We need a bench-top automatic screwdriving machine with two heads, for small assembly shops that still put both screws into a part by hand. The operator lays in a part, starts the machine, and both screws go in together. The first job is a white ABS bracket, 91 x 59 mm and 24.5 mm high. It takes two M3 x 8 pan heads (5.6 mm head, PH1), 60 mm apart and about 5 mm from its back edge, seating on its top. The screws come one at a time, blown through two hoses (10 mm outside, 6.5 inside) from a feeder that we buy separately.

Torque must be adjustable from 0.2 to 1.2 N m, and the push on each screw has to stay between 30 and 75 N. From start to head back up should take less than 3 seconds. Expect a part every 8 seconds, one shift a day, indoors. With the head up and screws waiting, I want at least 25 mm free above the bracket. The station gets a 400 x 400 mm patch of bench and 800 mm of height, not counting hoses, leads on the bench and hand controls. Keep it under 25 kg so that it can be moved. Customers have 230 V sockets and air at 0.5 MPa; plan on a 230 W rating.

The head must not come down while the operator has a hand under it. A stop button has to stop the screwdriving and send the head up, and the head must not drop if power or air fails. The machine should notice a missing or crossed screw, and a bit change must not mean lining everything up again. We'll build about 150 a year. It's a middle-priced machine, so cost counts, but not ahead of good screws.

## Design

**What the screws ask for**

An M3 x 8 screw needs 8 / 0.5 = 16 turns. At 1,000 rpm that is 0.96 s. One spindle that shifts 60 mm between the holes would make two strokes. With 0.25 s down and 0.25 s up, that is about 2 x 1.5 = 3 s before any shifting, so it misses the cycle time. I use two spindles at a fixed 60 mm pitch on one stroke.

I can't bolt both drivers rigidly to the carriage, because the slower screw would carry the whole push while the other bit lost its recess. Each driver therefore floats on its own springs, and the carriage simply goes to the bottom of its stroke.

That settles the stroke drive. An electric screw axis would give positions that the floats make unnecessary, and air is already there, so I take a cylinder.

**The push, and what it does to the frame**

Each float has two springs of 1.2 mm wire, 13.5 mm outside, with 8 active coils: about 1.42 N/mm each. They are fitted 10.6 mm short of free length. With 0.8 kg of driver and clamp, the push is 2 x 10.6 x 1.42 + 8 = 38 N at first touch. A screw still standing on its hole lifts the driver 9.9 mm at the bottom of the stroke, which gives 66 N. A seated one lifts it 2.3 mm, which gives 45 N. The float travel is 20 mm.

The duty is 3,600 cycles a shift, roughly 0.9 million a year. At 29 N a spring sees 1.14 x 8 x 29 x 12.3 / (3.14 x 1.2³) = 600 MPa, from 310 at rest. I estimate a fatigue factor of 1.3 without peening.

Two screws push back with 132 N, 92 mm ahead of the column face. A bare 250 x 10 plate has a second moment of 20,800 mm⁴. Two side walls, 10 thick and 85 deep, have 1.02 million between them even if the screws to the plate carry no shear. So the column is a plate with two walls, and the control box fits between them.

Aluminium decides the mass. Base, face and walls come to about 2.6 million mm³, or 7.1 kg. In steel they would be 21 kg and the station about 34, over the limit.

**Guiding two carriages on one pair of rails**

The cylinder pushes 24 mm ahead of the face and the bits stand at 92, so the driver carriage is tipped with 132 x 68 = 9 N m. On two 12 mm round shafts held only at their ends, 340 mm apart, 4.5 N m at mid-length turns each by 0.0006 rad. That moves the bit's tip 0.1 mm, half of its 0.2 mm of room in the nose. Size 15 profile rails are backed by the face along their whole length, so I take those, 118 mm apart.

The noses need their own carriage. They must stop just above the part while the bits carry on through them. It runs on the same rails, hangs from the driver carriage on two 6 mm rods, and is pushed down by two long springs. After 30.8 mm it lands on an adjustable M8 bolt, with the jaws 2.7 mm above the part. The bits wait 40 mm above the jaws' tip and would end 1.5 mm below the part's top with no screw there, so they go 40 + 2.7 + 1.5 = 44.2 mm further. Together that is a 75 mm stroke.

Both carriages bear with dowels on their left block, which keeps bits and noses in line. The hanging rods have 0.3 mm of play a side in acetal bushes, so only the rails guide.

**Cylinder and ends of stroke**

At the bottom the float springs push the carriage up with 116 N and the link springs with 26 N; its own 1.6 kg takes off 16. That leaves 126 N. A 20 mm bore gives 157 N at 0.5 MPa, with little left for friction. A 25 mm bore gives 245 N down and 206 N up, against about 40 N of moving weight. A floating joint and a 110 mm extension rod connect it, so the cylinder needn't line up with the rails.

At 0.3 m/s the lower end has to absorb about 0.14 J of motion, plus (245 + 30) N x 5 mm = 1.4 J of push and weight. One 4 J absorber at each end takes that. Both stand at the right edge and meet one lug.

**Drivers and floats**

I buy inline brushless drivers with a 16:1 planetary reducer, a 0.2 to 1.2 N m clutch and a torque signal. At 0.4 N m and 1,000 rpm they deliver 42 W of their 48 W. At 1.2 N m each draws 4.6 A, and its 32 V supply gives 5 A peak.

Each clamp slides on two hardened 8 mm rods, 26 mm apart. The clutch torque puts 1.2 / 0.026 = 46 N on each. The bit is 35 mm ahead of the rods. Plain bushes 45 mm long with a friction of 0.2 would eat 2 x 0.2 x 66 x 35 / 45 = 21 N of the push, so I use long ball bushings.

**Getting a blown screw upright under the bit**

Head and shank together are 10.4 mm long, so a screw can't turn over in a 6.5 mm hose. The inlet joins the nose at 30 degrees to the vertical. Within the fork the bore narrows from 6 to 5.4 mm, so the 5.6 mm head can't go up. The blast leaves through three 2 mm vents, too small for the screw's 2.3 mm point.

Two sprung jaws hold the head, with the point 3.7 mm out. When the noses land, the point is 1 mm into its hole before the jaws open. Nose and jaws are 420 stainless steel, milled, hardened and polished, because every screw slides through them.

The nose stops with a shoulder on its arm and a flat under its cap. To change a bit, one takes out two cap screws, lowers the nose with its hose still on, and pulls the bit from the quick chuck. The nose goes back to the same height and angle.

**Making, wiring and building it**

At 150 a year, the plates, blocks and clamps are milled from 6061-T6. Castings would need patterns and still have the same faces to mill. Rods are turned at their ends. Box and lid are laser-cut and folded 1.2 mm steel. The side screens are routed from 5 mm polycarbonate sheet. Each is screwed to the face's edge over a 5 mm strip, which keeps it clear of the absorbers' lug, and to a block on the base.

The driver cables loop over the column's top with slack for the stroke. The screw hoses are tied to each other and to the top left corner. One board runs the sequence. The valve is fed through two start buttons in series, 736 mm apart, so the head descends only while both are held. Its spring sends the head up when power goes, and a pilot check holds it when air goes. The stop button opens the valve's supply and two relays in the drivers' supplies. Loose button boxes could be set side by side and both held with one hand, so each is screwed to the bench through two holes in its floor. Four 4 mm wood screws and a template for the spacing are to come with the machine; they aren't in the model yet.

The column goes on the base first, then rails and blocks, driver carriage, floats, nose carriage, cylinder and absorbers. Drivers and noses follow, then the nest, which is set in slots with a sample part. The side screens go on next. The control box, power units and wiring come last.

**Check against the brief**

The model that follows still lacks the double valve, the check in the cylinder's port and the start buttons' shrouds that are called for below. It can't be released without them.

- Two M3 x 8 screws at 60 mm: met. The pitch is fixed; each nose shifts only 1.5 mm either way.
- Torque 0.2 to 1.2 N m: met by the bought clutch.
- Push 30 to 75 N: met by calculation, 38 to 66 N; springs a tenth softer or stiffer still keep within it.
- Under 3 s: about 1.5 s plus valve and damping time; to be tested.
- Duty: spring life to be tested. Whether drivers, cylinder and absorbers last at 0.9 million cycles a year isn't shown; their makers' life figures are needed.
- 25 mm free above the part: met, 29.8 mm under the waiting screws.
- Bench space: met, 357 wide, 395 deep with the screens, about 700 high over the cable loops. With the part alone it is 356 deep, so the screens may reach at most 44 mm ahead of the part; they take 39.
- Under 25 kg: met on an estimate of 20 kg, of which the two screens and their fixings take 1.3 kg. That leaves 5 kg for the larger valve.
- 230 V, 230 W: met, 2 x 48 + 35 = 131 W plus losses in running. If both clutches trip together at 1.2 N m, the drivers draw 2 x 32 x 4.6 = 294 W for an instant. Even if that lasted the whole 0.96 s of driving, the mean over 8 s would be 294 x 0.96 / 8 + 35 = 70 W plus losses, and a rating goes by lasting load.
- Hands, stop, power and air failure: missed. The operator is safe only as long as the one valve shifts. If it sticks, or the tube from it to the cylinder bursts, nothing else holds the head. A monitored double valve must take its place, dearer and larger, which still sends the head up when one half sticks. The pilot check must move from the valve into the cylinder's lower port. Still to be worked out are the valve's make, place and tubes, the board's inputs for its monitoring, the check's pilot line and room beside the speed controller, and how the air that it shuts in is let out. Without a guard a second person could reach in, so fixed clear screens run from the column's face forward past the nest on both sides. A 100 x 120 mm window in the face would save 0.3 kg but let a hand in from behind, so the face is closed. Only the operator's place and the top, where hoses and cables pass, stay open. Whether a second person can reach the noses over the screens, which end 500 mm above the bench, has still to be worked out. At 1.6 m/s a hand covers the 350 mm from button round the screen to nose in 0.2 s; whether the head turns back sooner is to be tested. For buttons without shrouds ISO 13855 takes 250 mm off that way, which leaves 0.06 s, so both start buttons must get shrouds first.
- Missing or crossed screw: a clutch that trips early means a crossed thread, one that never trips a missing screw. There is no depth or presence sensor; to be tested.
- Bit change without aligning: met by shoulder and flat.
- Cost: not costed; bought parts and milling must be priced for 150 a year before release.

Three weak spots remain. The absorbers stand 117.5 mm off centre, so about 300 N there puts 35 N m on the two carriage blocks, to be checked against the chosen make. The nose carriage lands on one bolt 90 mm off centre; the load of that knock on its two blocks, and the tilt it gives the jaws, must be worked out before release. The floating joint may see about 900 N at the stroke's ends, an estimate to be tested, so it is the all-steel kind.

design.py (build123d, millimetres) builds the pieces and their assembly, and ends with product, the parts list, where each made piece names the folder of its shop programs. Its other words: bodies: what moves as one, the first standing still; joins: how the copies of a body hold; joints: a tree, each at 0 in the pose drawn; stops: copies that meet at the end of a range; couples: gears, screws, belts and cables; followers: pushed along until they touch; springs: their two ends; cables: drawn only; order: each copy with the way it comes from, and how far; show: about six seconds of the product at work; beside: lies by the product; in_place: wound, tied or threaded where it sits; yearly: how many are made in a year; spec: the ratings, loads, sizes and flows of such a product; drives: what moves each axis; tools: tool points with their payload; unit: two parts of one bought reducer or screw. Part 1 of 3:

FILE: design.py
"""Bench screwdriving machine with two blow-fed spindles on one pneumatic stroke."""
from functools import cache
from math import cos, radians, sin, tan

from build123d import *


UP, DOWN = Vector(0, 0, 1), Vector(0, 0, -1)
FRONT, BACK = Vector(0, -1, 0), Vector(0, 1, 0)
LEFT, RIGHT = Vector(-1, 0, 0), Vector(1, 0, 0)
SIDES = (-1, 1)
ON_FLOOR = (Align.CENTER, Align.CENTER, Align.MIN)
HANGING = (Align.CENTER, Align.CENTER, Align.MAX)

# Metric screws: pitch, clearance hole, counterbore and its depth, ISO 4762 head and key
PITCH = {3: 0.5, 4: 0.7, 5: 0.8, 6: 1, 8: 1.25}
CLEARANCE = {3: 3.4, 4: 4.5, 5: 5.5, 6: 6.6}
COUNTERBORE = {3: (6.5, 3.5), 4: (8, 4.5), 5: (9, 5.5)}
CAP_HEAD = {3: (5.5, 2.5), 4: (7, 3), 5: (8.5, 4), 6: (10, 5)}
WASHER = {4: (4.3, 9, 0.8), 5: (5.3, 10, 1), 8: (8.4, 16, 1.6)}
lead_in = 0.5
# ISO 2338 dowels: reamed tight in one piece and free in the other, each hole drilled on past its seat
dowel_d, dowel_tight, dowel_free, dowel_pilot_d, dowel_pilot_l, dowel_grip = 4, 3.98, 4.02, 3.8, 1, 6
plate = 10

# Travels; the head stands `lowered` under the top of its stroke
stroke, lowered = 75, 10
float_stroke = 20  # a screw that still stands on its hole lifts the driver 9.9, a seated one 2.3
jaw_swing = 6  # the screw's head needs 4.1 degrees

# Base
foot_d, foot_h, foot_inset = 30, 20, 25
base_w, base_d, base_front, base_corner = 350, 250, -115, 2
base_top = foot_h + plate
foot_spots = [(s * (base_w / 2 - foot_inset), y) for y in (base_front + foot_inset, base_front + base_d - foot_inset) for s in SIDES]

# Nest
nest_base_w, nest_base_d, nest_base_t, nest_base_y, nest_base_screw_x, nest_base_play = 200, 40, 12, -92, 93, 3
nest_slide_w, nest_slide_t, nest_slide_y, nest_slide_screw_x, nest_shift = 164, 8, -88, 72, 5
nest_slot_x, nest_slot_l = 71, 14
nest_w, nest_t, nest_front, nest_back, nest_screw_x = 114, 14, -133, -68, 51.5
nest_pocket_x, nest_pocket_back, nest_floor, nest_pocket_r = (-31, 46), -87, 3, 3
nest_slide_z = base_top + nest_base_t
nest_z = nest_slide_z + nest_slide_t
work_z, work_h = nest_z + nest_floor, 24.5

# Column: its face is the plane y = 0
column_w, column_h = 250, 480
column_top = base_top + column_h
wall_d, wall_h, wall_cut_y, wall_cut_z = 85, 350, 35, 45
wall_x = (column_w - plate) / 2
wall_screw_z = [60 + 150 * i for i in range(3)]
wall_foot_y = [30, 75]
face_foot_x = [-80, 0, 80]
column_foot_spots = [(x, plate / 2) for x in face_foot_x] + [(s * wall_x, y) for s in SIDES for y in wall_foot_y]
spare_spots = [(s * 69, z) for s in SIDES for z in (83, 133)] + [(wall_x, 485), (wall_x, 498)]
counter_x, counter_z, counter_cut = -80, 488, (45, 22.2)  # DIN 48 x 24 panel cut-out
counter_cut_r, counter_relief_d, counter_relief_in = 2.5, 3, 1  # drilled corners under the bezel
counter_corners = [(counter_x + s * (counter_cut[0] / 2 - counter_relief_in), counter_z + t * (counter_cut[1] / 2 - counter_relief_in))
                   for s in SIDES for t in SIDES]
hose_clip_x, hose_clip_turn = -119, -30

# Clear side screens, on strips that keep them off the striker lug; ahead of the base they reach down almost to the bench
screen_t, screen_gap, screen_r, screen_play = 5, 5, 5, 1
screen_front, screen_step, screen_low, screen_top = -185, base_front - 2, 5, 500
screen_x, screen_out = column_w / 2 + screen_gap + screen_t / 2, column_w / 2 + screen_gap + screen_t
screen_edge_z = [100, 290, 470]  # between the wall screws and the absorber screws
screen_foot_w, screen_foot_d, screen_foot_h, screen_foot_sunk = 15, 30, 16, 7
screen_foot_x, screen_foot_y, screen_foot_hole, screen_foot_hole_z = column_w / 2 + screen_gap - screen_foot_w / 2, -97, 7, 10
screen_spots = [(plate / 2, z) for z in screen_edge_z] + [(screen_foot_y - screen_foot_hole, base_top + screen_foot_hole_z)]

# Size 15 profile rails with flanged blocks, M5 at 38 x 30
rail_x, rail_w, rail_l, rail_z, rail_pitch, rail_end = 59, 15, 340, 107, 60, 20
rail_screw_z = [rail_z + rail_end + rail_pitch * i for i in range(6)]
rail_seat = 9.7
# Each rail is pushed to the right against two pins before its screws are tightened
rail_pin_l, rail_pin_spots = 8, [(s * rail_x + (rail_w + dowel_d) / 2, z) for s in SIDES for z in (200, 435)]
rail_section = [(7.5, 0), (7.5, -5), (5.5, -7), (5.5, -9.5), (7.5, -11.5), (7.5, -14), (6.5, -15)]
block_w, block_h, block_l, block_seal_t = 47, 24, 57.4, 2
block_pattern = [(s * 19, t * 15) for s in SIDES for t in SIDES]
carriage_block_z, nose_block_z = 317, 176
# Both carriages bear with two pins on the inner flank of their left block, and so keep in line with each other
block_pin_x, block_pin_z = (block_w + dowel_d) / 2, [-8.5, 8.5]
block_pin_spots = [(block_pin_x - rail_x, z) for z in block_pin_z]
rail_stop_size, rail_stop_d = 15, 20

# Driver carriage
spacer_out, spacer_in, spacer_h, spacer_pin_l = 25, 31, 48, 20
spacer_pattern = [(s * 9, t * 15) for s in SIDES for t in SIDES]
carriage_w, carriage_h, carriage_z = 164, 85, 276
carriage_top = carriage_z + carriage_h
carriage_back = -block_h - plate
carriage_front = carriage_back - plate
carriage_mid = carriage_back - plate / 2
bar_w, bar_d, bar_screw_x = 110, 36, [-43, 0, 43]
bar_dowel_x = [-22, 22]
lug_h, lug_d, lug_reach, striker_reach = 20, 28, 21, 43
lug_z = carriage_top - lug_h
lug_screw_z = [lug_z + 5, lug_z + 15]
lug_grip, striker_grip = 16.5, 36.5
drive_block_w, drive_block_d, drive_block_h, drive_screw_x = 36, 20, 25, 12
drive_screw_z = carriage_top - drive_block_h / 2

# Spindles and their floats; ball bushings 8 x 15 x 45
spindle_x, spindle_y = 30, -92
float_rod_d, float_rod_x, float_rod_y = 8, 13, -57
float_seat_d, float_rod_seat = 8.02, 3.5
float_rod_l, float_rod_tap = carriage_h + 2 * float_rod_seat, 10
float_rod_xs = [s * spindle_x + t * float_rod_x for s in SIDES for t in SIDES]
float_bush_d, float_bush_l = 15, 45
# An LM8LUU lies in an H7 bore between two snap rings, whose grooves span the clamp's height
float_bore_d, ring_groove_d, ring_groove_w, ring_d, ring_t, ring_recess_d = 15.01, 14.3, 1.1, 18, 1, 20
clamp_w, clamp_h, clamp_d, clamp_cap_d, clamp_gap, clamp_screw_x, clamp_edge = 52, 35, 46, 20, 1, 20.5, 1
clamp_z = carriage_z + (float_bush_l - clamp_h) / 2
float_spring_z = carriage_z + float_bush_l + WASHER[8][2]
# Two springs and the driver's weight put 66 N behind a screw that starts, and 45 N behind a seated one
float_spring = dict(wire=1.2, outer=13.5, active_coils=8, free_length=49, fitted_length=round(carriage_top - float_spring_z, 1))
limit_screw_y, limit_screw_l = -62, 40
limit_tip_z = clamp_z + clamp_h + float_stroke

# Inline electric screwdrivers: shell radii from the chuck's face upward
driver_z, driver_d, shell_wall = 222, 33, 2.5
shell_rows = [(16.5, 97), (16.7, 110), (17.3, 128), (18.9, 163), (19.6, 195), (19.6, 220)]
shell_start, shell_top, shell_crown = 45, 231, 9
driver_cable_y, driver_cable_z = 6, 248
shell_holes = [(217, 57.5), (206, 53)]  # angle and height
chuck_nose_d, chuck_nose_l = 9, 3
driver_ratio = 16
# 5 mm round shank with a driving tang. With no screw fed, only the point dips into the hole, and touches nothing
bit_d, bit_l, bit_tip_z = 5, 100, 141

# Nose carriage
nose_plate_w, nose_plate_h, nose_plate_z = 206, 61, 145
nose_plate_top = nose_plate_z + nose_plate_h
nose_plate_front = -block_h - plate
link_x, link_y, link_d, link_seat = 94, -block_h - plate / 2, 6, 15
link_l = carriage_top - nose_plate_top + link_seat
link_groove_d, link_groove_w, link_groove_z, link_edge, link_tap = 4.2, 4.15, 11, 0.3, 10.5
link_lock_z = nose_plate_top - link_seat + link_groove_z
# The rails guide the noses. The link rods only carry them, and have 0.3 of play a side in acetal bushes that seat the springs
link_bush_d, link_bush_l, link_bush_bore, link_bush_press, link_flange_d, link_flange_t, link_way_d = 10, 12, 6.6, 0.08, 12, 2, 6.8
link_bush_z = lug_z - link_flange_t
link_spring = dict(wire=0.8, outer=8.6, active_coils=54, free_length=168, fitted_length=link_bush_z - nose_plate_top)
arm_z, arm_t, arm_w, arm_wing, arm_neck, arm_r = 154, 10, 25, 32, 23, 4
arm_l = nose_plate_front - spindle_y
flange_t, flange_h, flange_slot_x, flange_slot_play = 9, 9, [16, 26], 1.5  # a key reaches both screws past the nose
flange_screw_z = arm_z - flange_h / 2
arm_pin_x, arm_pin_z, arm_slot_w = [-4, 22], arm_z + arm_t / 2, 4.05  # each arm slides sideways on two dowels
arm_pin_spots = [(s * (spindle_x + x), arm_pin_z) for s in SIDES for x in arm_pin_x]
nose_cap_d, nose_cap_gap, nose_cap_screw_x = 9, 0.5, 8
nose_cap_recess_w, nose_cap_recess_r = 10, 2.5

# Nosepiece for M3 x 8 pan head screws; heights from the jaws' tip
nose_z = 101
nose_root_r = 0.5  # against cracks in the quench
nose_t, nose_half, nose_stem_half, nose_stem_edge = 10, 9.6, 5.2, 0.5  # each jaw shuts against the stem, which centres the pair
nose_stem_z, nose_head_z, nose_top_z, nose_shank_z, nose_shank_d = 18, 30, 48, 65, 9
# The shoulder stops on the arm. The cap bears on a flat, which clocks the nose, and the lip above it hangs on the cap
nose_shoulder_d, nose_shoulder_z, nose_flat_y = 12, arm_z - nose_z, -3.8
nose_lip_z = nose_shoulder_z + arm_t + 0.1
# The outlet turns the screw upright and reaches down into the jaws' funnel
nose_outlet_d, nose_outlet_z = 7.6, 13.5
# The blast leaves by a row of vents at the back, above the screw's way and each too small for its point
nose_vent_d, nose_vent_z, nose_vent_pitch, nose_vent_count = 2, 34, 4, 3
screw_way_d, screw_way_top, bit_way_d = 6, 26, 5.4  # the narrow bore reaches down into the fork, so no screw can turn over there
feed_angle, feed_cross_z, feed_tube_d, feed_tube_end = 30, 20, 8, 38
feed_way = Vector(0, -sin(radians(feed_angle)), cos(radians(feed_angle)))
feed_web_d, feed_web_end = 10, 26  # a web fills the fork behind the inlet as far as no cutter reaches
feed_groove_d, feed_groove_start, feed_mouth_d, feed_mouth_angle = 7.5, 27.5, 7.6, 60
pivot_x, pivot_z, pivot_d, pivot_hole_d = 7, 33, 2.5, 2.65
jaw_t, jaw_out, jaw_h, jaw_knee_z, jaw_split = 16, 13, 46, 28, 0.02
jaw_neck_half, jaw_neck_z, jaw_taper_z = 5, 12, 18
jaw_tip_d, jaw_nipple_d = 9, 5.5
jaw_nipple_h = 1.5
jaw_vee = [(jaw_split, 19), (4.5, 24.5), (4.5, 36.5), (11, 39)]
jaw_channel_w, jaw_channel_r, jaw_root_r = 10.3, 1.5, 0.5
jaw_channel = [(nose_stem_half, 16.3), (11, 28.5)]  # floor and lower end of each step
# The head rests on a ramp that slopes alike across the jaw's whole width, and the screw's point stands 3.7 out of the throat
jaw_seat_z, jaw_ramp_angle, jaw_throat_d = 4.6, 35, 3.2
jaw_ramp_way = Vector(-sin(radians(jaw_ramp_angle)), 0, -cos(radians(jaw_ramp_angle)))
jaw_funnel_z, jaw_mouth_z, jaw_mouth_d = 9.5, 14.5, 8.6
jaw_spring_z, jaw_spring_hole, jaw_spring_in_body, jaw_spring_in_jaw = 42.5, 4.4, 6, 1
jaw_spring_x = nose_half - jaw_spring_in_body
jaw_spring = dict(wire=0.6, outer=4, active_coils=7, free_length=10.5, fitted_length=round(jaw_channel[1][0] + jaw_spring_in_jaw - jaw_spring_x, 1))

# The noses stop with the screws' points 1 mm into their holes, and the jaws just clear a seated head
jaw_gap = 2.7
nose_stroke = round(nose_z + lowered - work_z - work_h - jaw_gap, 1)
nose_stop_x, nose_stop_w, nose_stop_d, nose_stop_h, nose_stop_z, nose_stop_screw_x = 90, 44, 37, 15, 81, 16
nose_stop_tip, nose_stop_bolt_l = nose_plate_z + lowered - nose_stroke, 80

# PU hose 10 x 6.5, stretched over the inlet; a slit collar squeezes it into the groove
hose_d, hose_bore, hose_on_tube_d, hose_end = 10, 6.5, 11, 44
collar_d, collar_bore, collar_l, collar_ear, collar_ear_r, collar_slit, collar_screw_y = 14, 10.6, 8, 12.5, 3, 1, -8.5
collar_turn = {-1: -55, 1: 0}
feeder_pitch, feeder_t, feeder_grip = 18, 16, 16  # the feeder is a unit of its own

# Shock absorbers M10 x 1
absorber_x, absorber_y, absorber_d, absorber_l = 117.5, -29, 10, 50
absorber_stroke, absorber_reach, absorber_used = 8, 16, 5
absorber_bracket_w, absorber_bracket_h, absorber_leg, absorber_shelf = 15, 35, 15, 38
absorber_screw_z = [17, 29]
absorber_shelves = {1: 407, -1: 266}  # upper and lower bracket
absorber_caps = {1: carriage_top + lowered - absorber_used, -1: lug_z + lowered - stroke + absorber_used}

# Compact cylinder 25 x 75, M6 at 28 x 28
cylinder_y, cylinder_w, cylinder_bore, cylinder_rod_d = -24, 40, 25, 10
cylinder_l, cylinder_cap, piston_h = 106, 10, 15
cylinder_pattern = [(s * 14, t * 14) for s in SIDES for t in SIDES]
cylinder_z = column_top + plate
cylinder_port_z = [7, 99]
bracket_w, bracket_front, bracket_back, bracket_screw_x, bracket_hole_d = 46, -47, 12, [-14, 0, 14], 14
joint_h, extension_l, extension_stud = 24, 110, 9
extension_relief, extension_flats = (4.6, 2), (8, 10, 12)  # neck and its width; across flats, their length and height
rod_end_z = carriage_top + joint_h + extension_l

# Control box behind the face; its origin is the middle of its back
sheet, bend_r = 1.2, 1.2
box_w, box_h, box_d, box_z = 226, 230, 103, 335
box_top, box_bottom = box_z + box_h / 2, box_z - box_h / 2
lid_d, lid_play, lid_back = 20, 0.3, 116
lid_screw_x, lid_screw_y, lid_hole_d = 70, 102, 4
vent_l, vent_w, vent_pitch, vent_count, vent_z = 40, 4, 12, 12, 70
box_screw_spots = [(s * rail_x, z) for s in SIDES for z in (232, 438)]
standoff_d, standoff_h, clinch_d = 4.2, 8, 4.2
deck_y = plate + standoff_h
socket_d, socket_y = 16, 70
top_socket_x = [-78, -35, 35, 78]
bottom_sockets = {"buttons": (21, 48), "feeder": (47, 48), "second start": (47, 74)}
gland_d, gland_x, gland_y, valve_gland = 12, 88, 80, (19, 76)
gland_spots = [(s * gland_x, gland_y) for s in SIDES] + [valve_gland]
grommet_d, grommet_x, grommet_y = 22, -45, 32
inlet_x, inlet_y, inlet_cut, inlet_screw_y = -30, 52, (47.5, 27.5), 20  # IEC 60320 C14 module
switch_y, switch_z, switch_cut = 84, 410, (12.9, 19.2)  # mains switch on the right side
# Box, frame and lid each have their own earth stud or screw, on a face masked from the coat
earth_spot, frame_earth_spot, lid_earth_spot, earth_stud_d = (-65, 245), (-rail_x, 345), (-30, box_z), 4

# Inside the box
board_w, board_h, board_t, board_r, board_x, board_z = 120, 110, 1.6, 3, 46, 300
board_holes, board_hole_d = [(s * 55, t * 50) for s in SIDES for t in SIDES], 3.2
board_sockets = {"counter": (44, 48), "top": (33, 48), "bottom": (22, 48), "supply": (-42, 48),
                 "left brick": (19, 28.5), "left driver": (19, 12.5), "right brick": (-19, 28.5), "right driver": (-19, 12.5),
                 "valve": (43, -48), "buttons": (31, -48), "second start": (16, -48), "feeder": (1, -48)}
supply_x, supply_z, supply_size = 58, 398, (99, 30, 82)
supply_holes = [(45, 36), (45, -36), (-45, 36), (-45, -36)]
terminal_x, terminal_z = -50, 285
terminal_holes = [(-24, 0), (24, 0)]
supply_spots = [(supply_x + x, supply_z + z) for x, z in supply_holes]
board_spots = [(board_x + x, board_z + z) for x, z in board_holes]
terminal_spots = [(terminal_x + x, terminal_z + z) for x, z in terminal_holes]
standoff_spots = supply_spots + board_spots + terminal_spots

# On the side walls and the bench
brick_size, brick_y, brick_z = (32, 60, 136), 66, 197
brick_x = column_w / 2 + brick_size[0] / 2
# The valve sits on the inside of the left wall, below the control box, and the regulator on the outside of the right one
valve_x, valve_y, valve_z, valve_t = plate / 2 - wall_x, 45, 130, 20
valve_holes = [(-14, 9), (14, -9)]
valve_spots = [(valve_y - x, valve_z + z) for x, z in valve_holes]
regulator_y, regulator_z, regulator_out, regulator_bracket_t = 150, 170, 22, 3
regulator_spots = [(85, 165), (85, 185)]
wall_tap = 6.2
# Two start buttons, one for each hand
button_boxes, button_box_size, button_pitch = {s: Vector(s * 368, -140, 0) for s in SIDES}, (68, 110, 54), 48

# ISO 4762: thread and length. On both carriages they are set with medium thread locker, as are the extension rod's studs.
SCREWS = {
    "Foot screw": (6, 20), "Column screw": (5, 16), "Wall screw": (5, 16), "Rail screw": (4, 16), "Rail stop screw": (5, 20),
    "Nose stop screw": (5, 40), "Spacer screw": (5, 12), "Carriage screw": (5, 12), "Drive block screw": (5, 16),
    "Lug screw": (4, 25), "Striker screw": (4, 45), "Bar screw": (4, 20), "Float rod screw": (4, 10),
    "Clamp screw": (4, 25), "Nose plate screw": (5, 12), "Link head screw": (4, 10), "Link lock screw": (3, 10),
    "Nose bracket screw": (4, 16), "Nose cap screw": (3, 12), "Collar screw": (3, 12), "Absorber screw": (4, 20),
    "Cylinder screw": (6, 20), "Cylinder bracket screw": (5, 16), "Nest base screw": (5, 20), "Nest slide screw": (5, 16),
    "Nest screw": (4, 20), "Box screw": (4, 8), "Supply screw": (3, 6), "Board screw": (3, 6), "Valve screw": (3, 25),
    "Terminal screw": (3, 8), "Regulator screw": (4, 8), "Hose clip screw": (4, 10), "Inlet screw": (3, 8), "Lid screw": (3, 6),
    "Earth screw": (4, 10), "Screen screw": (4, 20), "Screen foot screw": (5, 16),
}


def facing(point, out):
    """A place whose z axis points the way `out`."""
    return Plane(origin=point, x_dir=BACK if abs(Vector(out).X) > 0.5 else RIGHT, z_dir=out).location


def drill(points, out, diameter, depth):
    """Plain holes in a face that looks the way `out`."""
    with Locations(*[facing(p, out) for p in points]):
        Cylinder(diameter / 2, depth, align=HANGING, mode=Mode.SUBTRACT)


def tap(points, out, size, depth):
    """Blind threads, drilled three pitches deeper."""
    drill(points, out, size, depth)
    drill(points, out, size - PITCH[size], depth + 3 * PITCH[size])


def counterbore(points, out, size, through, depth=None):
    drill(points, out, CLEARANCE[size], through)
    drill(points, out, COUNTERBORE[size][0], depth or COUNTERBORE[size][1])


def seat(points, out, diameter, depth):
    """Bores with a lead-in."""
    drill(points, out, diameter, depth)
    with Locations(*[facing(p, out) for p in points]):
        Cone(diameter / 2, diameter / 2 + lead_in, lead_in, align=HANGING, mode=Mode.SUBTRACT)


def dowel_holes(points, out, diameter=dowel_tight, depth=dowel_grip):
    """Blind reamed holes; the pin stops on the step to the drilled end."""
    seat(points, out, diameter, depth)
    drill(points, out, dowel_pilot_d, depth + dowel_pilot_l)


def block(x, y, z, mode=Mode.ADD):
    """A box between the limits given on each axis."""
    with Locations((min(x), min(y), min(z))):
        Box(abs(x[1] - x[0]), abs(y[1] - y[0]), abs(z[1] - z[0]), align=Align.MIN, mode=mode)


def rod(point, way, diameter, length, mode=Mode.ADD):
    with Locations(facing(point, way)):
        Cylinder(diameter / 2, length, align=ON_FLOOR, mode=mode)


def hexagon(point, way, across, length, mode=Mode.ADD):
    with BuildSketch(Plane(facing(point, way))) as outline:
        RegularPolygon(across / 2, 6, major_radius=False)
    extrude(outline.sketch, length, mode=mode)


def turned(points, mode=Mode.ADD):
    """A body of revolution about z from (radius, z) corners."""
    with BuildSketch(Plane.XZ) as outline:
        Polygon(*points, align=None)
    revolve(outline.sketch, Axis.Z, mode=mode)


def both(half):
    return [-half, half]


def sunk(size):
    """How far under the face a counterbored screw bears."""
    return COUNTERBORE[size][1]


# ---------------------------------------------------------------- base and column

def make_base_plate():
    with BuildPart() as part:
        block(both(base_w / 2), (base_front, base_front + base_d), (-plate, 0))
        chamfer(part.edges().filter_by(Axis.Z), base_corner)
        drill([(x, y, 0) for x, y in foot_spots], UP, 6, plate)
        drill([(s * nest_base_screw_x, nest_base_y, 0) for s in SIDES], UP, 5, plate)
        drill([(s * screen_foot_x, screen_foot_y + screen_foot_hole, 0) for s in SIDES], UP, 5, plate)
        counterbore([(x, y, -plate) for x, y in column_foot_spots], DOWN, 5, plate)
    return part.part


def make_column_face():
    def front(spots):
        return [(x, 0, z - base_top) for x, z in spots]

    with BuildPart() as part:
        block(both(column_w / 2), (0, plate), (0, column_h))
        with BuildSketch(Plane.XZ):
            with Locations((counter_x, counter_z - base_top)):
                RectangleRounded(*counter_cut, counter_cut_r)
        extrude(amount=-plate, mode=Mode.SUBTRACT)
        drill(front(counter_corners), FRONT, counter_relief_d, plate)
        counterbore(front([(s * wall_x, z) for s in SIDES for z in wall_screw_z]), FRONT, 5, plate)
        drill(front([(s * rail_x, z) for s in SIDES for z in rail_screw_z]), FRONT, 4, plate)
        dowel_holes(front(rail_pin_spots), FRONT)
        drill(front([(absorber_x, z + way * h) for way, z in absorber_shelves.items() for h in absorber_screw_z]), FRONT, 4, plate)
        drill(front([*spare_spots, *box_screw_spots, frame_earth_spot]), FRONT, 4, plate)
        drill(front([(s * rail_x, rail_z - rail_stop_size / 2) for s in SIDES]), FRONT, 5, plate)
        drill(front([(nose_stop_x + s * nose_stop_screw_x, nose_stop_z + nose_stop_h / 2) for s in SIDES]), FRONT, 5, plate)
        tap([(x, plate / 2, 0) for x in face_foot_x], DOWN, 5, 13)
        tap([(x, plate / 2, column_h) for x in bracket_screw_x], UP, 5, 13)
        tap([(hose_clip_x, plate / 2, column_h)], UP, 4, 10)
        for s in SIDES:
            tap([(s * column_w / 2, plate / 2, z - base_top) for z in screen_edge_z], RIGHT * s, 4, 10)
    return part.part


def make_side_wall():
    with BuildPart() as part:
        with BuildSketch(Plane.YZ):
            Polygon((0, 0), (wall_d, 0), (wall_d, wall_h - wall_cut_z), (wall_d - wall_cut_y, wall_h), (0, wall_h), align=None)
        extrude(amount=plate / 2, both=True)
        tap([(0, 0, z - base_top) for z in wall_screw_z], FRONT, 5, 13)
        tap([(0, y - plate, 0) for y in wall_foot_y], DOWN, 5, 13)
        for size, spots in ((3, valve_spots), (4, regulator_spots)):
            tap([(plate / 2, y - plate, z - base_top) for y, z in spots], RIGHT, size, wall_tap)
    return part.part


def make_side_screen():
    low, high = screen_low - base_top, screen_top - base_top
    with BuildPart() as part:
        with BuildSketch(Plane.YZ) as outline:
            Polygon((screen_front, low), (screen_step, low), (screen_step, screen_play), (plate, screen_play), (plate, high), (screen_front, high), align=None)
            fillet(outline.vertices(), screen_r)
        extrude(amount=screen_t / 2, both=True)
        drill([(screen_t / 2, y, z - base_top) for y, z in screen_spots], RIGHT, CLEARANCE[4], screen_t)
    return part.part


def make_screen_strip():
    with BuildPart() as part:
        block(both(screen_gap / 2), (0, plate), (screen_play, screen_top - base_top))
        drill([(screen_gap / 2, plate / 2, z - base_top) for z in screen_edge_z], RIGHT, CLEARANCE[4], screen_gap)
    return part.part


def make_screen_foot():
    with BuildPart() as part:
        block(both(screen_foot_w / 2), both(screen_foot_d / 2), (0, screen_foot_h))
        counterbore([(0, screen_foot_hole, screen_foot_h)], UP, 5, screen_foot_h, screen_foot_sunk)
        drill([(screen_foot_w / 2, -screen_foot_hole, screen_foot_hole_z)], RIGHT, 4, screen_foot_w)
    return part.part


def make_rail_stop():
    with BuildPart() as part:
        block(both(rail_stop_size / 2), (-rail_stop_d, 0), both(rail_stop_size / 2))
        counterbore([(0, -rail_stop_d, 0)], FRONT, 5, rail_stop_d, 7)
    return part.part


def make_nose_stop():
    with BuildPart() as part:
        block(both(nose_stop_w / 2), (-nose_stop_d, 0), (0, nose_stop_h))
        counterbore([(s * nose_stop_screw_x, -nose_stop_d, nose_stop_h / 2) for s in SIDES], FRONT, 5, nose_stop_d)
        drill([(0, link_y, nose_stop_h)], UP, 8, nose_stop_h)
    return part.part


def make_absorber_bracket():
    with BuildPart() as part:
        block(both(absorber_bracket_w / 2), (-absorber_shelf, 0), (0, plate))
        block(both(absorber_bracket_w / 2), (-absorber_leg, 0), (0, absorber_bracket_h))
        counterbore([(0, -absorber_leg, z) for z in absorber_screw_z], FRONT, 4, absorber_leg)
        drill([(0, absorber_y, plate)], UP, absorber_d, plate)  # M10 x 1
    return part.part


def make_cylinder_bracket():
    with BuildPart() as part:
        block(both(bracket_w / 2), (bracket_front, bracket_back), (0, plate))
        drill([(0, cylinder_y, plate)], UP, bracket_hole_d, plate)
        bolts = [(x, cylinder_y + y, 0) for x, y in cylinder_pattern]
        drill(bolts, DOWN, CLEARANCE[6], plate)
        drill(bolts, DOWN, 11, 6.5)
        counterbore([(x, plate / 2, plate) for x in bracket_screw_x], UP, 5, plate)
    return part.part


# ---------------------------------------------------------------- driver carriage

def make_extension_rod():
    neck, neck_w = extension_relief
    across, flat_l, flat_z = extension_flats
    r, stud = cylinder_rod_d / 2, 3
    end = [(0, extension_stud), (stud - 0.7, extension_stud), (stud, extension_stud - 0.7), (stud, neck_w), (neck / 2, neck_w),
           (neck / 2, 0), (r - lead_in, 0), (r, -lead_in)]
    with BuildPart() as part:
        turned([(x, -z) for x, z in end] + [(x, extension_l + z) for x, z in reversed(end)])
        for s in SIDES:
            block(both(r), (s * across / 2, s * r), (flat_z, flat_z + flat_l), Mode.SUBTRACT)
    return part.part


def make_drive_block():
    with BuildPart() as part:
        block(both(drive_block_w / 2), (0, drive_block_d), (-drive_block_h, 0))
        drill([(s * drive_screw_x, 0, -drive_block_h / 2) for s in SIDES], FRONT, 5, drive_block_d)
        tap([(0, cylinder_y - carriage_back, 0)], UP, 6, 14)
    return part.part


def make_spacer():
    with BuildPart() as part:
        block((-spacer_out, spacer_in), (-plate, 0), both(spacer_h / 2))
        counterbore([(x, -plate, z) for x, z in block_pattern], FRONT, 5, plate)
        drill([(x, -plate, z) for x, z in spacer_pattern], FRONT, 5, plate)
        seat([(block_pin_x, -plate, z) for z in block_pin_z], FRONT, dowel_tight, plate)
    return part.part


def make_carriage_plate():
    with BuildPart() as part:
        block(both(carriage_w / 2), (-plate, 0), (0, carriage_h))
        counterbore([(s * rail_x + x, -plate, carriage_block_z + z - carriage_z) for s in SIDES for x, z in spacer_pattern], FRONT, 5, plate)
        counterbore([(s * drive_screw_x, -plate, drive_screw_z - carriage_z) for s in SIDES], FRONT, 5, plate)
        tap([(x, -plate / 2, carriage_h) for x in bar_screw_x], UP, 4, 11.5)
        tap([(x, -plate / 2, 0) for x in bar_screw_x], DOWN, 4, 11.5)
        dowel_holes([(x, -plate / 2, carriage_h) for x in bar_dowel_x], UP)
        dowel_holes([(x, -plate / 2, 0) for x in bar_dowel_x], DOWN)
        dowel_holes([(x, 0, carriage_block_z + z - carriage_z) for x, z in block_pin_spots], BACK, dowel_free)
        for s in SIDES:
            tap([(s * carriage_w / 2, -plate / 2, z - carriage_z) for z in lug_screw_z], RIGHT * s, 4, 10)
    return part.part


def lug(side, reach, grip):
    """A block on the carriage plate's edge that holds the bush of a link rod."""
    with BuildPart() as part:
        block((0, side * reach), (0, lug_d), (0, lug_h))
        counterbore([(side * reach, plate / 2, z - lug_z) for z in lug_screw_z], RIGHT * side, 4, reach, reach - grip)
        centre = [(side * (link_x - carriage_w / 2), link_y - carriage_front, 0)]
        seat(centre, DOWN, link_bush_d, link_bush_l + lead_in)
        drill(centre, DOWN, link_way_d, lug_h)
    return part.part


def make_rod_lug():
    return lug(-1, lug_reach, lug_grip)


def make_striker_lug():
    return lug(1, striker_reach, striker_grip)


def make_link_bushing():
    bore, body, top = link_bush_bore / 2, (link_bush_d + link_bush_press) / 2, link_flange_t + link_bush_l
    with BuildPart() as part:
        turned([(bore, 0), (link_flange_d / 2, 0), (link_flange_d / 2, link_flange_t), (body, link_flange_t), (body, top - lead_in),
                (body - lead_in, top), (bore, top)])
    return part.part


def make_float_bar():
    with BuildPart() as part:
        block(both(bar_w / 2), (-bar_d, 0), (0, plate))
        drill([(x, -plate / 2, plate) for x in bar_screw_x], UP, CLEARANCE[4], plate)
        counterbore([(x, float_rod_y - carriage_back, plate) for x in float_rod_xs], UP, 4, plate)
        seat([(x, float_rod_y - carriage_back, 0) for x in float_rod_xs], DOWN, float_seat_d, float_rod_seat)
        dowel_holes([(x, -plate / 2, 0) for x in bar_dowel_x], DOWN, dowel_free, dowel_grip + lead_in)
        drill([(s * spindle_x, limit_screw_y - carriage_back, plate) for s in SIDES], UP, 4, plate)
    return part.part


def make_float_rod():
    with BuildPart() as part:
        Cylinder(float_rod_d / 2, float_rod_l, align=ON_FLOOR)
        chamfer(part.edges().filter_by(GeomType.CIRCLE), lead_in)
        tap([(0, 0, 0)], DOWN, 4, float_rod_tap)
        tap([(0, 0, float_rod_l)], UP, 4, float_rod_tap)
    return part.part


def make_driver_clamp():
    with BuildPart() as part:
        block(both(clamp_w / 2), (clamp_gap / 2, clamp_d), (0, clamp_h))
        chamfer(part.edges().filter_by(Axis.Z), clamp_edge)
        drill([(0, 0, clamp_h)], UP, driver_d, clamp_h)
        for z, out in ((clamp_h, UP), (0, DOWN)):
            centres = [Vector(s * float_rod_x, float_rod_y - spindle_y, z) for s in SIDES]
            drill(centres, out, ring_recess_d, ring_groove_w)
            seat([c - out * ring_groove_w for c in centres], out, float_bore_d, clamp_h / 2)
        tap([(s * clamp_screw_x, clamp_gap / 2, clamp_h / 2) for s in SIDES], FRONT, 4, 11)
    return part.part


def make_clamp_cap():
    with BuildPart() as part:
        block(both(clamp_w / 2), (-clamp_cap_d, -clamp_gap / 2), (0, clamp_h))
        chamfer(part.edges().filter_by(Axis.Z), lead_in)
        drill([(0, 0, clamp_h)], UP, driver_d, clamp_h)
        counterbore([(s * clamp_screw_x, -clamp_cap_d, clamp_h / 2) for s in SIDES], FRONT, 4, clamp_cap_d)
    return part.part


def coil(spring):
    with BuildPart() as part:
        Cylinder(spring["outer"] / 2, spring["fitted_length"], align=ON_FLOOR)
        Cylinder(spring["outer"] / 2 - spring["wire"], spring["fitted_length"], align=ON_FLOOR, mode=Mode.SUBTRACT)
    return part.part


def make_float_spring():
    return coil(float_spring)


def make_link_spring():
    return coil(link_spring)


def make_jaw_spring():
    return coil(jaw_spring)


# ---------------------------------------------------------------- nose carriage

def make_nose_plate():
    with BuildPart() as part:
        block(both(nose_plate_w / 2), (-plate, 0), (0, nose_plate_h))
        counterbore([(s * rail_x + x, -plate, nose_block_z + z - nose_plate_z) for s in SIDES for x, z in block_pattern], FRONT, 5, plate)
        drill([(s * (spindle_x + x), -plate, flange_screw_z - nose_plate_z) for s in SIDES for x in flange_slot_x], FRONT, 4, plate)
        dowel_holes([(x, -plate, z - nose_plate_z) for x, z in arm_pin_spots], FRONT)
        dowel_holes([(x, 0, nose_block_z + z - nose_plate_z) for x, z in block_pin_spots], BACK)
        seat([(s * link_x, -plate / 2, nose_plate_h) for s in SIDES], UP, link_d + 0.1, link_seat)
        for s in SIDES:
            drill([(s * nose_plate_w / 2, -plate / 2, link_lock_z - nose_plate_z)], RIGHT * s, 3, nose_plate_w / 2 - link_x)
    return part.part


def make_link_rod():
    low, high = link_groove_z - link_groove_w / 2, link_groove_z + link_groove_w / 2
    with BuildPart() as part:
        Cylinder(link_d / 2, link_l, align=ON_FLOOR)
        chamfer(part.edges().filter_by(GeomType.CIRCLE), link_edge)
        turned([(link_groove_d / 2, low), (link_d, low), (link_d, high), (link_groove_d / 2, high)], Mode.SUBTRACT)
        tap([(0, 0, link_l)], UP, 4, link_tap)
    return part.part


def nose_bracket(side):
    """An arm that holds a nose by its shank, with a slotted flange for centring it on the bit."""
    half, split = arm_w / 2, nose_cap_gap / 2
    with BuildPart() as part:
        with BuildSketch() as outline:
            Polygon((-half, split), (half, split), (half, arm_neck), (arm_wing, arm_neck), (arm_wing, arm_l), (-half, arm_l), align=None)
            fillet([v for v in outline.vertices() if abs(v.Y - arm_neck) < 0.01 and v.X < arm_wing], arm_r)
        extrude(amount=arm_t)
        block((-half, arm_wing), (arm_l - flange_t, arm_l), (-flange_h, 0))
        with BuildSketch(Plane.XZ.offset(-arm_l)):
            with Locations(*[(x, -flange_h / 2) for x in flange_slot_x]):
                SlotCenterToCenter(2 * flange_slot_play, CLEARANCE[4])
        extrude(amount=flange_t, mode=Mode.SUBTRACT)
        with BuildSketch(Plane.XZ.offset(-arm_l)):
            with Locations(*[(x, arm_pin_z - arm_z) for x in arm_pin_x]):
                SlotCenterToCenter(2 * flange_slot_play, arm_slot_w)
        extrude(amount=dowel_grip + lead_in, mode=Mode.SUBTRACT)
        drill([(0, 0, arm_t)], UP, nose_shank_d, arm_t)
        tap([(s * nose_cap_screw_x, split, arm_t / 2) for s in SIDES], FRONT, 3, 8)
        if side < 0:
            mirror(about=Plane.YZ, mode=Mode.REPLACE)
    return part.part


def make_left_nose_bracket():
    return nose_bracket(-1)


def make_right_nose_bracket():
    return nose_bracket(1)


def make_nose_cap():
    with BuildPart() as part:
        block(both(arm_w / 2), (-nose_cap_d, -nose_cap_gap / 2), (0, arm_t))
        with BuildSketch():
            with Locations((0, nose_flat_y)):
                RectangleRounded(nose_cap_recess_w, nose_cap_d, nose_cap_recess_r, align=(Align.CENTER, Align.MIN))
        extrude(amount=arm_t, mode=Mode.SUBTRACT)
        counterbore([(s * nose_cap_screw_x, -nose_cap_d, arm_t / 2) for s in SIDES], FRONT, 3, nose_cap_d)
    return part.part


feed_plane = Plane(origin=(0, 0, feed_cross_z), x_dir=RIGHT, z_dir=feed_way)  # its z runs up the inlet from the crossing of the bores
feed_mouth_l = (feed_mouth_d - screw_way_d) / 2 / tan(radians(feed_mouth_angle / 2))


def make_nose_body():
    """The fork where the screw's way joins the bit's, cut in one piece with its inlet."""
    with BuildPart() as part:
        with BuildSketch(feed_plane):
            Rectangle(feed_tube_d, feed_web_d, align=(Align.CENTER, Align.MIN))
        extrude(amount=feed_web_end)
        split(bisect_by=Plane.XZ)
        with Locations(feed_plane):
            Cylinder(feed_tube_d / 2, feed_tube_end, align=ON_FLOOR)
        with BuildSketch(feed_plane.offset(feed_groove_start)):
            Circle(feed_tube_d)
            Circle(feed_groove_d / 2, mode=Mode.SUBTRACT)
        extrude(amount=collar_l, mode=Mode.SUBTRACT)
        with BuildSketch(Plane.XY.offset(nose_stem_z)) as stem:
            Rectangle(2 * nose_stem_half, nose_t)
            chamfer(stem.vertices(), nose_stem_edge)
        extrude(amount=nose_head_z - nose_stem_z)
        rod((0, 0, nose_outlet_z), UP, nose_outlet_d, nose_stem_z - nose_outlet_z)
        block(both(nose_half), both(nose_t / 2), (nose_head_z, nose_top_z))
        under_head = part.edges().filter_by(Axis.Y).filter_by_position(Axis.Z, nose_head_z, nose_head_z).filter_by_position(Axis.X, *both(nose_half - 1))
        beside_web = part.edges().filter_by(Axis.Z).filter_by_position(Axis.Y, -nose_t / 2 - 0.1, -nose_t / 2 + 0.1).filter_by_position(Axis.X, *both(feed_tube_d / 2 + 0.1))
        fillet(under_head + beside_web, nose_root_r)
        with BuildSketch(Plane.XY.offset(nose_top_z)):
            Circle(nose_shoulder_d / 2)
            Rectangle(nose_shoulder_d, nose_t, mode=Mode.INTERSECT)
        extrude(amount=nose_shoulder_z - nose_top_z)
        rod((0, 0, nose_shoulder_z), UP, nose_shank_d, nose_shank_z - nose_shoulder_z)
        block(both(nose_shank_d / 2), (-nose_t / 2, nose_flat_y), (nose_shoulder_z, nose_lip_z), Mode.SUBTRACT)
        seat([(0, 0, nose_shank_z)], UP, bit_way_d, nose_shank_z)
        drill([(0, 0, nose_outlet_z)], DOWN, screw_way_d, screw_way_top - nose_outlet_z)
        rod(feed_plane.origin, feed_way, screw_way_d, feed_tube_end, Mode.SUBTRACT)
        with Locations(feed_plane.offset(feed_tube_end)):
            Cone(screw_way_d / 2, feed_mouth_d / 2, feed_mouth_l, align=HANGING, mode=Mode.SUBTRACT)
        drill([(0, nose_t / 2, nose_vent_z + nose_vent_pitch * i) for i in range(nose_vent_count)], BACK, nose_vent_d, nose_t / 2)
        drill([(s * pivot_x, -nose_t / 2, pivot_z) for s in SIDES], FRONT, pivot_d, nose_t)
        for s in SIDES:
            drill([(s * nose_half, 0, jaw_spring_z)], RIGHT * s, jaw_spring_hole, jaw_spring_in_body)
    return part.part


jaw_outline = [(jaw_split, 0), (jaw_neck_half, 0), (jaw_neck_half, jaw_neck_z), (jaw_out, jaw_knee_z), (jaw_out, jaw_h),
               (jaw_channel[1][0], jaw_h), *reversed(jaw_vee)]


def make_jaw():
    """One half of the screw pocket, with two cheeks that straddle the nose body and a sprung tail."""
    tail = jaw_channel[1][0]
    with BuildPart() as part:
        with BuildSketch(Plane.XZ) as side:
            Polygon(*jaw_outline, align=None)
            fillet([v for v in side.vertices() if abs(v.Y - jaw_vee[-1][1]) < 0.01], jaw_channel_r)
        extrude(amount=jaw_t / 2, both=True)
        with BuildSketch(Plane.YZ):
            half = [(jaw_neck_half, 0), (jaw_neck_half, jaw_neck_z), (jaw_t / 2, jaw_taper_z), (jaw_t / 2, jaw_h)]
            Polygon(*half, *[(-y, z) for y, z in reversed(half)], align=None)
        extrude(amount=jaw_out, mode=Mode.INTERSECT)
        turned([(jaw_nipple_d / 2, 0), (jaw_out, 0), (jaw_out, jaw_neck_z), (jaw_tip_d / 2, jaw_neck_z), (jaw_tip_d / 2, jaw_nipple_h),
                (jaw_nipple_d / 2, jaw_nipple_h)], Mode.SUBTRACT)
        for floor, start in jaw_channel:
            with BuildPart(mode=Mode.SUBTRACT) as channel:
                with BuildSketch(Plane.YZ):
                    with Locations((0, start)):
                        RectangleRounded(jaw_channel_w, jaw_h, jaw_channel_r, align=(Align.CENTER, Align.MIN))
                extrude(amount=floor)
                fillet(channel.edges().group_by(Axis.X)[-1], jaw_root_r)
        rod((0, 0, 0), UP, jaw_throat_d, jaw_seat_z, Mode.SUBTRACT)
        with BuildSketch(Plane.XY.offset(jaw_seat_z)):
            Circle(screw_way_d / 2)
        extrude(amount=jaw_seat_z / -jaw_ramp_way.Z, dir=jaw_ramp_way, mode=Mode.SUBTRACT)
        turned([(0, jaw_seat_z), (screw_way_d / 2, jaw_seat_z), (screw_way_d / 2, jaw_funnel_z), (jaw_mouth_d / 2, jaw_mouth_z),
                (jaw_mouth_d / 2, jaw_taper_z), (0, jaw_taper_z)], Mode.SUBTRACT)
        drill([(pivot_x, -jaw_t / 2, pivot_z)], FRONT, pivot_hole_d, jaw_t)
        drill([(tail, 0, jaw_spring_z)], LEFT, jaw_spring_hole, jaw_spring_in_jaw)
    return part.part


def make_hose_collar():
    """A ring with a slit ear, which one screw draws shut."""
    half, screw = collar_d / 2, (collar_screw_y, collar_l / 2)
    with BuildPart() as part:
        with BuildSketch():
            Circle(half)
            Rectangle(collar_d, collar_ear, align=(Align.CENTER, Align.MAX))
        extrude(amount=collar_l)
        fillet(part.edges().filter_by(Axis.X).group_by(Axis.Y)[0], collar_ear_r)
        seat([(0, 0, collar_l)], UP, collar_bore, collar_l)
        seat([(0, 0, 0)], DOWN, collar_bore, collar_l)
        drill([(half, *screw)], RIGHT, 3, collar_d)
        drill([(half, *screw)], RIGHT, CLEARANCE[3], half)
        block(both(collar_slit / 2), (-collar_ear, 0), (0, collar_l), Mode.SUBTRACT)
    return part.part


# ---------------------------------------------------------------- nest

def make_nest_base():
    with BuildPart() as part:
        with BuildSketch():
            RectangleRounded(nest_base_w, nest_base_d, 1)
            with Locations(*[(s * nest_base_screw_x, 0) for s in SIDES]):
                SlotCenterToCenter(2 * nest_base_play, CLEARANCE[5], rotation=90, mode=Mode.SUBTRACT)
        extrude(amount=nest_base_t)
        drill([(s * nest_slide_screw_x, nest_slide_y - nest_base_y, nest_base_t) for s in SIDES], UP, 5, nest_base_t)
    return part.part


def make_nest_slide():
    with BuildPart() as part:
        with BuildSketch():
            RectangleRounded(nest_slide_w, nest_base_d, 1)
            with Locations(*[(s * nest_slot_x, 0) for s in SIDES]):
                SlotCenterToCenter(nest_slot_l, CLEARANCE[5], mode=Mode.SUBTRACT)
        extrude(amount=nest_slide_t)
        drill([(s * nest_screw_x, spindle_y - nest_slide_y, nest_slide_t) for s in SIDES], UP, 4, nest_slide_t)
    return part.part


def make_nest():
    left, right = nest_pocket_x
    with BuildPart() as part:
        block(both(nest_w / 2), (nest_front - spindle_y, nest_back - spindle_y), (0, nest_t))
        with BuildSketch(Plane.XY.offset(nest_floor)):
            with Locations((left, nest_pocket_back - spindle_y)):
                RectangleRounded(right - left, nest_back - nest_front, nest_pocket_r, align=(Align.MIN, Align.MAX))
        extrude(amount=nest_t, mode=Mode.SUBTRACT)
        drill([(s * nest_screw_x, 0, nest_t) for s in SIDES], UP, CLEARANCE[4], nest_t)
    return part.part


# ---------------------------------------------------------------- control box

def tray(width, height, depth):
    """Sheet with its back on y = 0 and four flanges toward +y."""
    edge = bend_r + sheet
    for plane, span, length in ((Plane.XY, width, height), (Plane(origin=(0, 0, 0), x_dir=UP, z_dir=LEFT), height, width)):
        with BuildSketch(plane) as section:
            RectangleRounded(span, 2 * depth, edge, align=(Align.CENTER, Align.MIN))
            with Locations((0, sheet)):
                RectangleRounded(span - 2 * sheet, 2 * depth, bend_r, align=(Align.CENTER, Align.MIN), mode=Mode.SUBTRACT)
            Rectangle(span, depth, align=(Align.CENTER, Align.MIN), mode=Mode.INTERSECT)
        extrude(section.sketch, length / 2 - edge, both=True)


box_back_holes = ([(x, z, CLEARANCE[4]) for x, z in (*box_screw_spots, frame_earth_spot)] + [(x, z, standoff_d) for x, z in standoff_spots]
                  + [(*earth_spot, earth_stud_d)])
lid_nut_holes = [(s * lid_screw_x, lid_screw_y, clinch_d) for s in SIDES]
box_top_holes = [(x, socket_y, socket_d + 0.3) for x in top_socket_x] + [(grommet_x, grommet_y, grommet_d)] + lid_nut_holes
box_bottom_holes = ([(x, y, socket_d + 0.3) for x, y in bottom_sockets.values()] + [(x, y, gland_d + 0.3) for x, y in gland_spots]
                    + [(inlet_x, inlet_y + s * inlet_screw_y, clinch_d) for s in SIDES] + lid_nut_holes)
lid_w, lid_h = box_w + 2 * (lid_play + sheet), box_h + 2 * (lid_play + sheet)


def make_control_box():
    with BuildPart() as part:
        tray(box_w, box_h, box_d)
        for x, z, diameter in box_back_holes:
            drill([(x, 0, z - box_z)], FRONT, diameter, sheet)
        for way, holes in ((1, box_top_holes), (-1, box_bottom_holes)):
            for x, y, diameter in holes:
                drill([(x, y - plate, way * box_h / 2)], UP * way, diameter, sheet)
        with Locations((inlet_x, inlet_y - plate, -box_h / 2)):
            Box(*inlet_cut, sheet, align=ON_FLOOR, mode=Mode.SUBTRACT)
        with Locations((box_w / 2 - sheet / 2, switch_y - plate, switch_z - box_z)):
            Box(sheet, *switch_cut, mode=Mode.SUBTRACT)
    return part.part


def make_box_lid():
    with BuildPart() as part:
        tray(lid_w, lid_h, lid_d)
        for way in SIDES:
            drill([(s * lid_screw_x, lid_back - lid_screw_y, way * lid_h / 2) for s in SIDES], UP * way, lid_hole_d, sheet)
        drill([(-lid_earth_spot[0], 0, lid_earth_spot[1] - box_z)], FRONT, earth_stud_d, sheet)
        with BuildSketch(Plane.XZ):
            with GridLocations(vent_pitch, 2 * vent_z, vent_count, 2):
                SlotOverall(vent_l, vent_w, rotation=90)
        extrude(amount=-sheet, mode=Mode.SUBTRACT)
    return part.part


def make_control_board():
    with BuildPart() as part:
        with BuildSketch():
            RectangleRounded(board_w, board_h, board_r)
            with Locations(*board_holes):
                Circle(board_hole_d / 2, mode=Mode.SUBTRACT)
        extrude(amount=board_t)
    return part.part


# ---------------------------------------------------------------- bought: fasteners

@cache
def make_cap_screw(size, length):
    head, key = CAP_HEAD[size]
    with BuildPart() as part:
        turned([(0, -length), (0.38 * size, -length), (size / 2, 0.12 * size - length), (size / 2, 0), (head / 2, 0),
                (head / 2, 0.9 * size), (0.45 * head, size), (0, size)])
        hexagon((0, 0, size), DOWN, key, 0.55 * size, Mode.SUBTRACT)
    return part.part


def make_hex_bolt(size, length, across, head):
    with BuildPart() as part:
        hexagon((0, 0, 0), UP, across, head)
        rod((0, 0, 0), DOWN, size, length)
    return part.part

def make_nut(size, across, height):
    with BuildPart() as part:
        hexagon((0, 0, 0), UP, across, height)
        rod((0, 0, 0), UP, size, height, Mode.SUBTRACT)
    return part.part


def make_ring(bore, outside, height):
    with BuildPart() as part:
        rod((0, 0, 0), UP, outside, height)
        rod((0, 0, 0), UP, bore, height, Mode.SUBTRACT)
    return part.part


@cache
def make_pin(diameter, length, edge=0.4):
    with BuildPart() as part:
        rod((0, 0, 0), UP, diameter, length)
        chamfer(part.edges().filter_by(GeomType.CIRCLE), edge)
    return part.part


def make_jaw_pin():
    """ISO 8750; its coils are drawn as one tube"""
    with BuildPart() as part:
        rod((0, 0, 0), UP, pivot_d + 0.03, jaw_t)
        chamfer(part.edges().filter_by(GeomType.CIRCLE), 0.2)
        rod((0, 0, 0), UP, 1.5, jaw_t, Mode.SUBTRACT)
    return part.part


def make_snap_ring():
    with BuildPart() as part:
        rod((0, 0, 0), UP, ring_d, ring_t)
        rod((0, 0, 0), UP, ring_groove_d, ring_t, Mode.SUBTRACT)
        block(both(1), (-ring_d, 0), (0, ring_t), Mode.SUBTRACT)
    return part.part


def make_clinch_nut():
    with BuildPart() as part:
        turned([(1.5, -0.9), (clinch_d / 2, -0.9), (clinch_d / 2, 0), (3.15, 0), (3.15, 1.5), (1.5, 1.5)])
    return part.part


def make_work_screw():
    with BuildPart() as part:
        turned([(0, -8), (1.15, -8), (1.5, -7.6), (1.5, 0), (2.8, 0), (2.8, 1.1), (2.4, 1.9), (1.6, 2.4), (0.5, 0.8), (0, 0.8)])
    return part.part


def make_foot():
    with BuildPart() as part:
        turned([(6, 0), (foot_d / 2 - 3, 0), (foot_d / 2, foot_h), (3.3, foot_h), (3.3, 9), (6, 9)])
    return part.part


# ---------------------------------------------------------------- bought: guides, cylinder, absorbers

def rail_outline(play):
    with BuildSketch() as section:
        Polygon(*rail_section, *[(-x, y) for x, y in reversed(rail_section)], align=None)
        if play:
            offset(amount=play, kind=Kind.INTERSECTION)
    return section.sketch


def make_rail():
    with BuildPart() as part:
        extrude(rail_outline(0), rail_l, dir=UP)
        holes = [(0, -rail_w, z - rail_z) for z in rail_screw_z]
        drill(holes, FRONT, CLEARANCE[4], rail_w)
        drill(holes, FRONT, 7.5, rail_w - rail_seat)
    return part.part


def make_rail_block():
    with BuildPart() as part:
        block(both(17), (-block_h + 0.5, -4.3), both(block_l / 2))
        block(both(block_w / 2), (-block_h, -15), both(19.7))
        extrude(rail_outline(0.04), block_l, both=True, mode=Mode.SUBTRACT)
        drill([(x, -block_h, z) for x, z in block_pattern], FRONT, 5, 9)
    return part.part


def make_block_seal():
    """Two end wipers and the two side lips between them."""
    with BuildPart() as part:
        block(both(16.5), (-block_h + 1, -3.3), both(block_l / 2 + block_seal_t))
        fillet(part.edges().filter_by(Axis.Z).group_by(Axis.Y)[0], 2)
        block(both(17), (-block_h, -4.3), both(block_l / 2), Mode.SUBTRACT)
        block(both(11), (-block_h, 0), both(block_l / 2), Mode.SUBTRACT)
        extrude(rail_outline(0.04), block_l, both=True, mode=Mode.SUBTRACT)
    return part.part


def make_float_bushing():
    low, high = (float_bush_l - clamp_h) / 2, (float_bush_l + clamp_h) / 2 - ring_groove_w
    with BuildPart() as part:
        rod((0, 0, 0), UP, float_bush_d, float_bush_l)
        chamfer(part.edges().filter_by(GeomType.CIRCLE), 0.3)
        rod((0, 0, 0), UP, float_rod_d + 0.04, float_bush_l, Mode.SUBTRACT)
        for z in (low, high):
            turned([(ring_groove_d / 2, z), (float_bush_d, z), (float_bush_d, z + ring_groove_w), (ring_groove_d / 2, z + ring_groove_w)], Mode.SUBTRACT)
    return part.part


def make_cylinder_body():
    with BuildPart() as part:
        Box(cylinder_w, cylinder_w, cylinder_l, align=ON_FLOOR)
        fillet(part.edges().filter_by(Axis.Z), 4)
        rod((0, 0, cylinder_cap), UP, cylinder_bore, stroke + piston_h, Mode.SUBTRACT)
        rod((0, 0, 0), UP, cylinder_rod_d + 0.06, cylinder_cap, Mode.SUBTRACT)
        drill([(x, y, 0) for x, y in cylinder_pattern], DOWN, 6, 18)
        drill([(x, y, 0) for x, y in cylinder_pattern], DOWN, 4.6, cylinder_l)
        drill([(0, -cylinder_w / 2, z) for z in cylinder_port_z], FRONT, 5, 6)
        for z, way in zip(cylinder_port_z, (UP, DOWN)):
            drill([(0, -cylinder_w / 2, z)], FRONT, 2, 11)
            rod((0, -10, z), way, 2, 4, Mode.SUBTRACT)
        block(both(2), (cylinder_w / 2 - 4, cylinder_w / 2), (0, cylinder_l), Mode.SUBTRACT)
    return part.part


def make_cylinder_rod():
    piston = cylinder_z + cylinder_cap + stroke - lowered - rod_end_z
    with BuildPart() as part:
        rod((0, 0, 0), UP, cylinder_rod_d, piston)
        rod((0, 0, piston), UP, cylinder_bore - 0.06, piston_h)
        drill([(0, 0, 0)], DOWN, 6, 12)
        for s in SIDES:  # spanner flats
            block(both(5), (s * 4, s * 5), (0, 4), Mode.SUBTRACT)
    return part.part


def make_speed_controller():
    with BuildPart() as part:
        rod((0, 0, 0), DOWN, 5, 4)
        hexagon((0, 0, 0), UP, 12, 4)
        turned([(0, 4), (7, 4), (7, 19), (4, 19), (4, 22), (5, 22), (5, 27), (0, 27)])
        rod((0, 0, 12), BACK, 11, 20)
        rod((0, 0, -4), UP, 2, 16, Mode.SUBTRACT)
        rod((0, 0, 12), BACK, 4, 20, Mode.SUBTRACT)
    return part.part


def make_reed_switch():
    with BuildPart() as part:
        block(both(2), (-4, 2), both(11))
    return part.part


def make_floating_joint():
    with BuildPart() as part:
        rod((0, 0, 0), DOWN, 6, 12)
        turned([(0, 0), (8, 0), (8, 11), (6.5, 13), (4, 13), (4, 15), (0, 15)])
        hexagon((0, 0, 15), UP, 10, joint_h - 15)
        drill([(0, 0, joint_h)], UP, 6, 10)
    return part.part


def make_absorber_body():
    with BuildPart() as part:
        rod((0, 0, 0), DOWN, absorber_d, absorber_l)
        rod((0, 0, 0), DOWN, 3.06, 10, Mode.SUBTRACT)
        rod((0, 0, -10), DOWN, 6.06, absorber_stroke + 4, Mode.SUBTRACT)
        for s in SIDES:
            block(both(5), (s * 4, s * 5), (-absorber_l, 5 - absorber_l), Mode.SUBTRACT)
    return part.part


def make_absorber_plunger():
    with BuildPart() as part:
        turned([(0, -14), (3, -14), (3, -10), (1.5, -10), (1.5, 10), (4.3, 10), (4.3, absorber_reach - 1), (3.3, absorber_reach), (0, absorber_reach)])
    return part.part


# ---------------------------------------------------------------- bought: the screwdriver
# It stays powered and runs while its start input is closed; its lever is idle. The teeth of its gears and its clutch are left out

def shell_outline(wall):
    """Half the section of the driver's shell, or of the room inside it."""
    rows = [(r - wall, z) for r, z in shell_rows]
    top, start = shell_top - wall, shell_start
    with BuildSketch(Plane.XZ) as section:
        with BuildLine():
            Polyline((0, start), (rows[0][0] - (0 if wall else 1), start), (rows[0][0], start + 1), rows[0])
            Spline(*rows, tangents=((0, 1), (0, 1)))
            TangentArc(rows[-1], (shell_crown, top), tangent=(0, 1))
            Polyline((shell_crown, top), (0, top), (0, start))
        make_face()
    return section.sketch
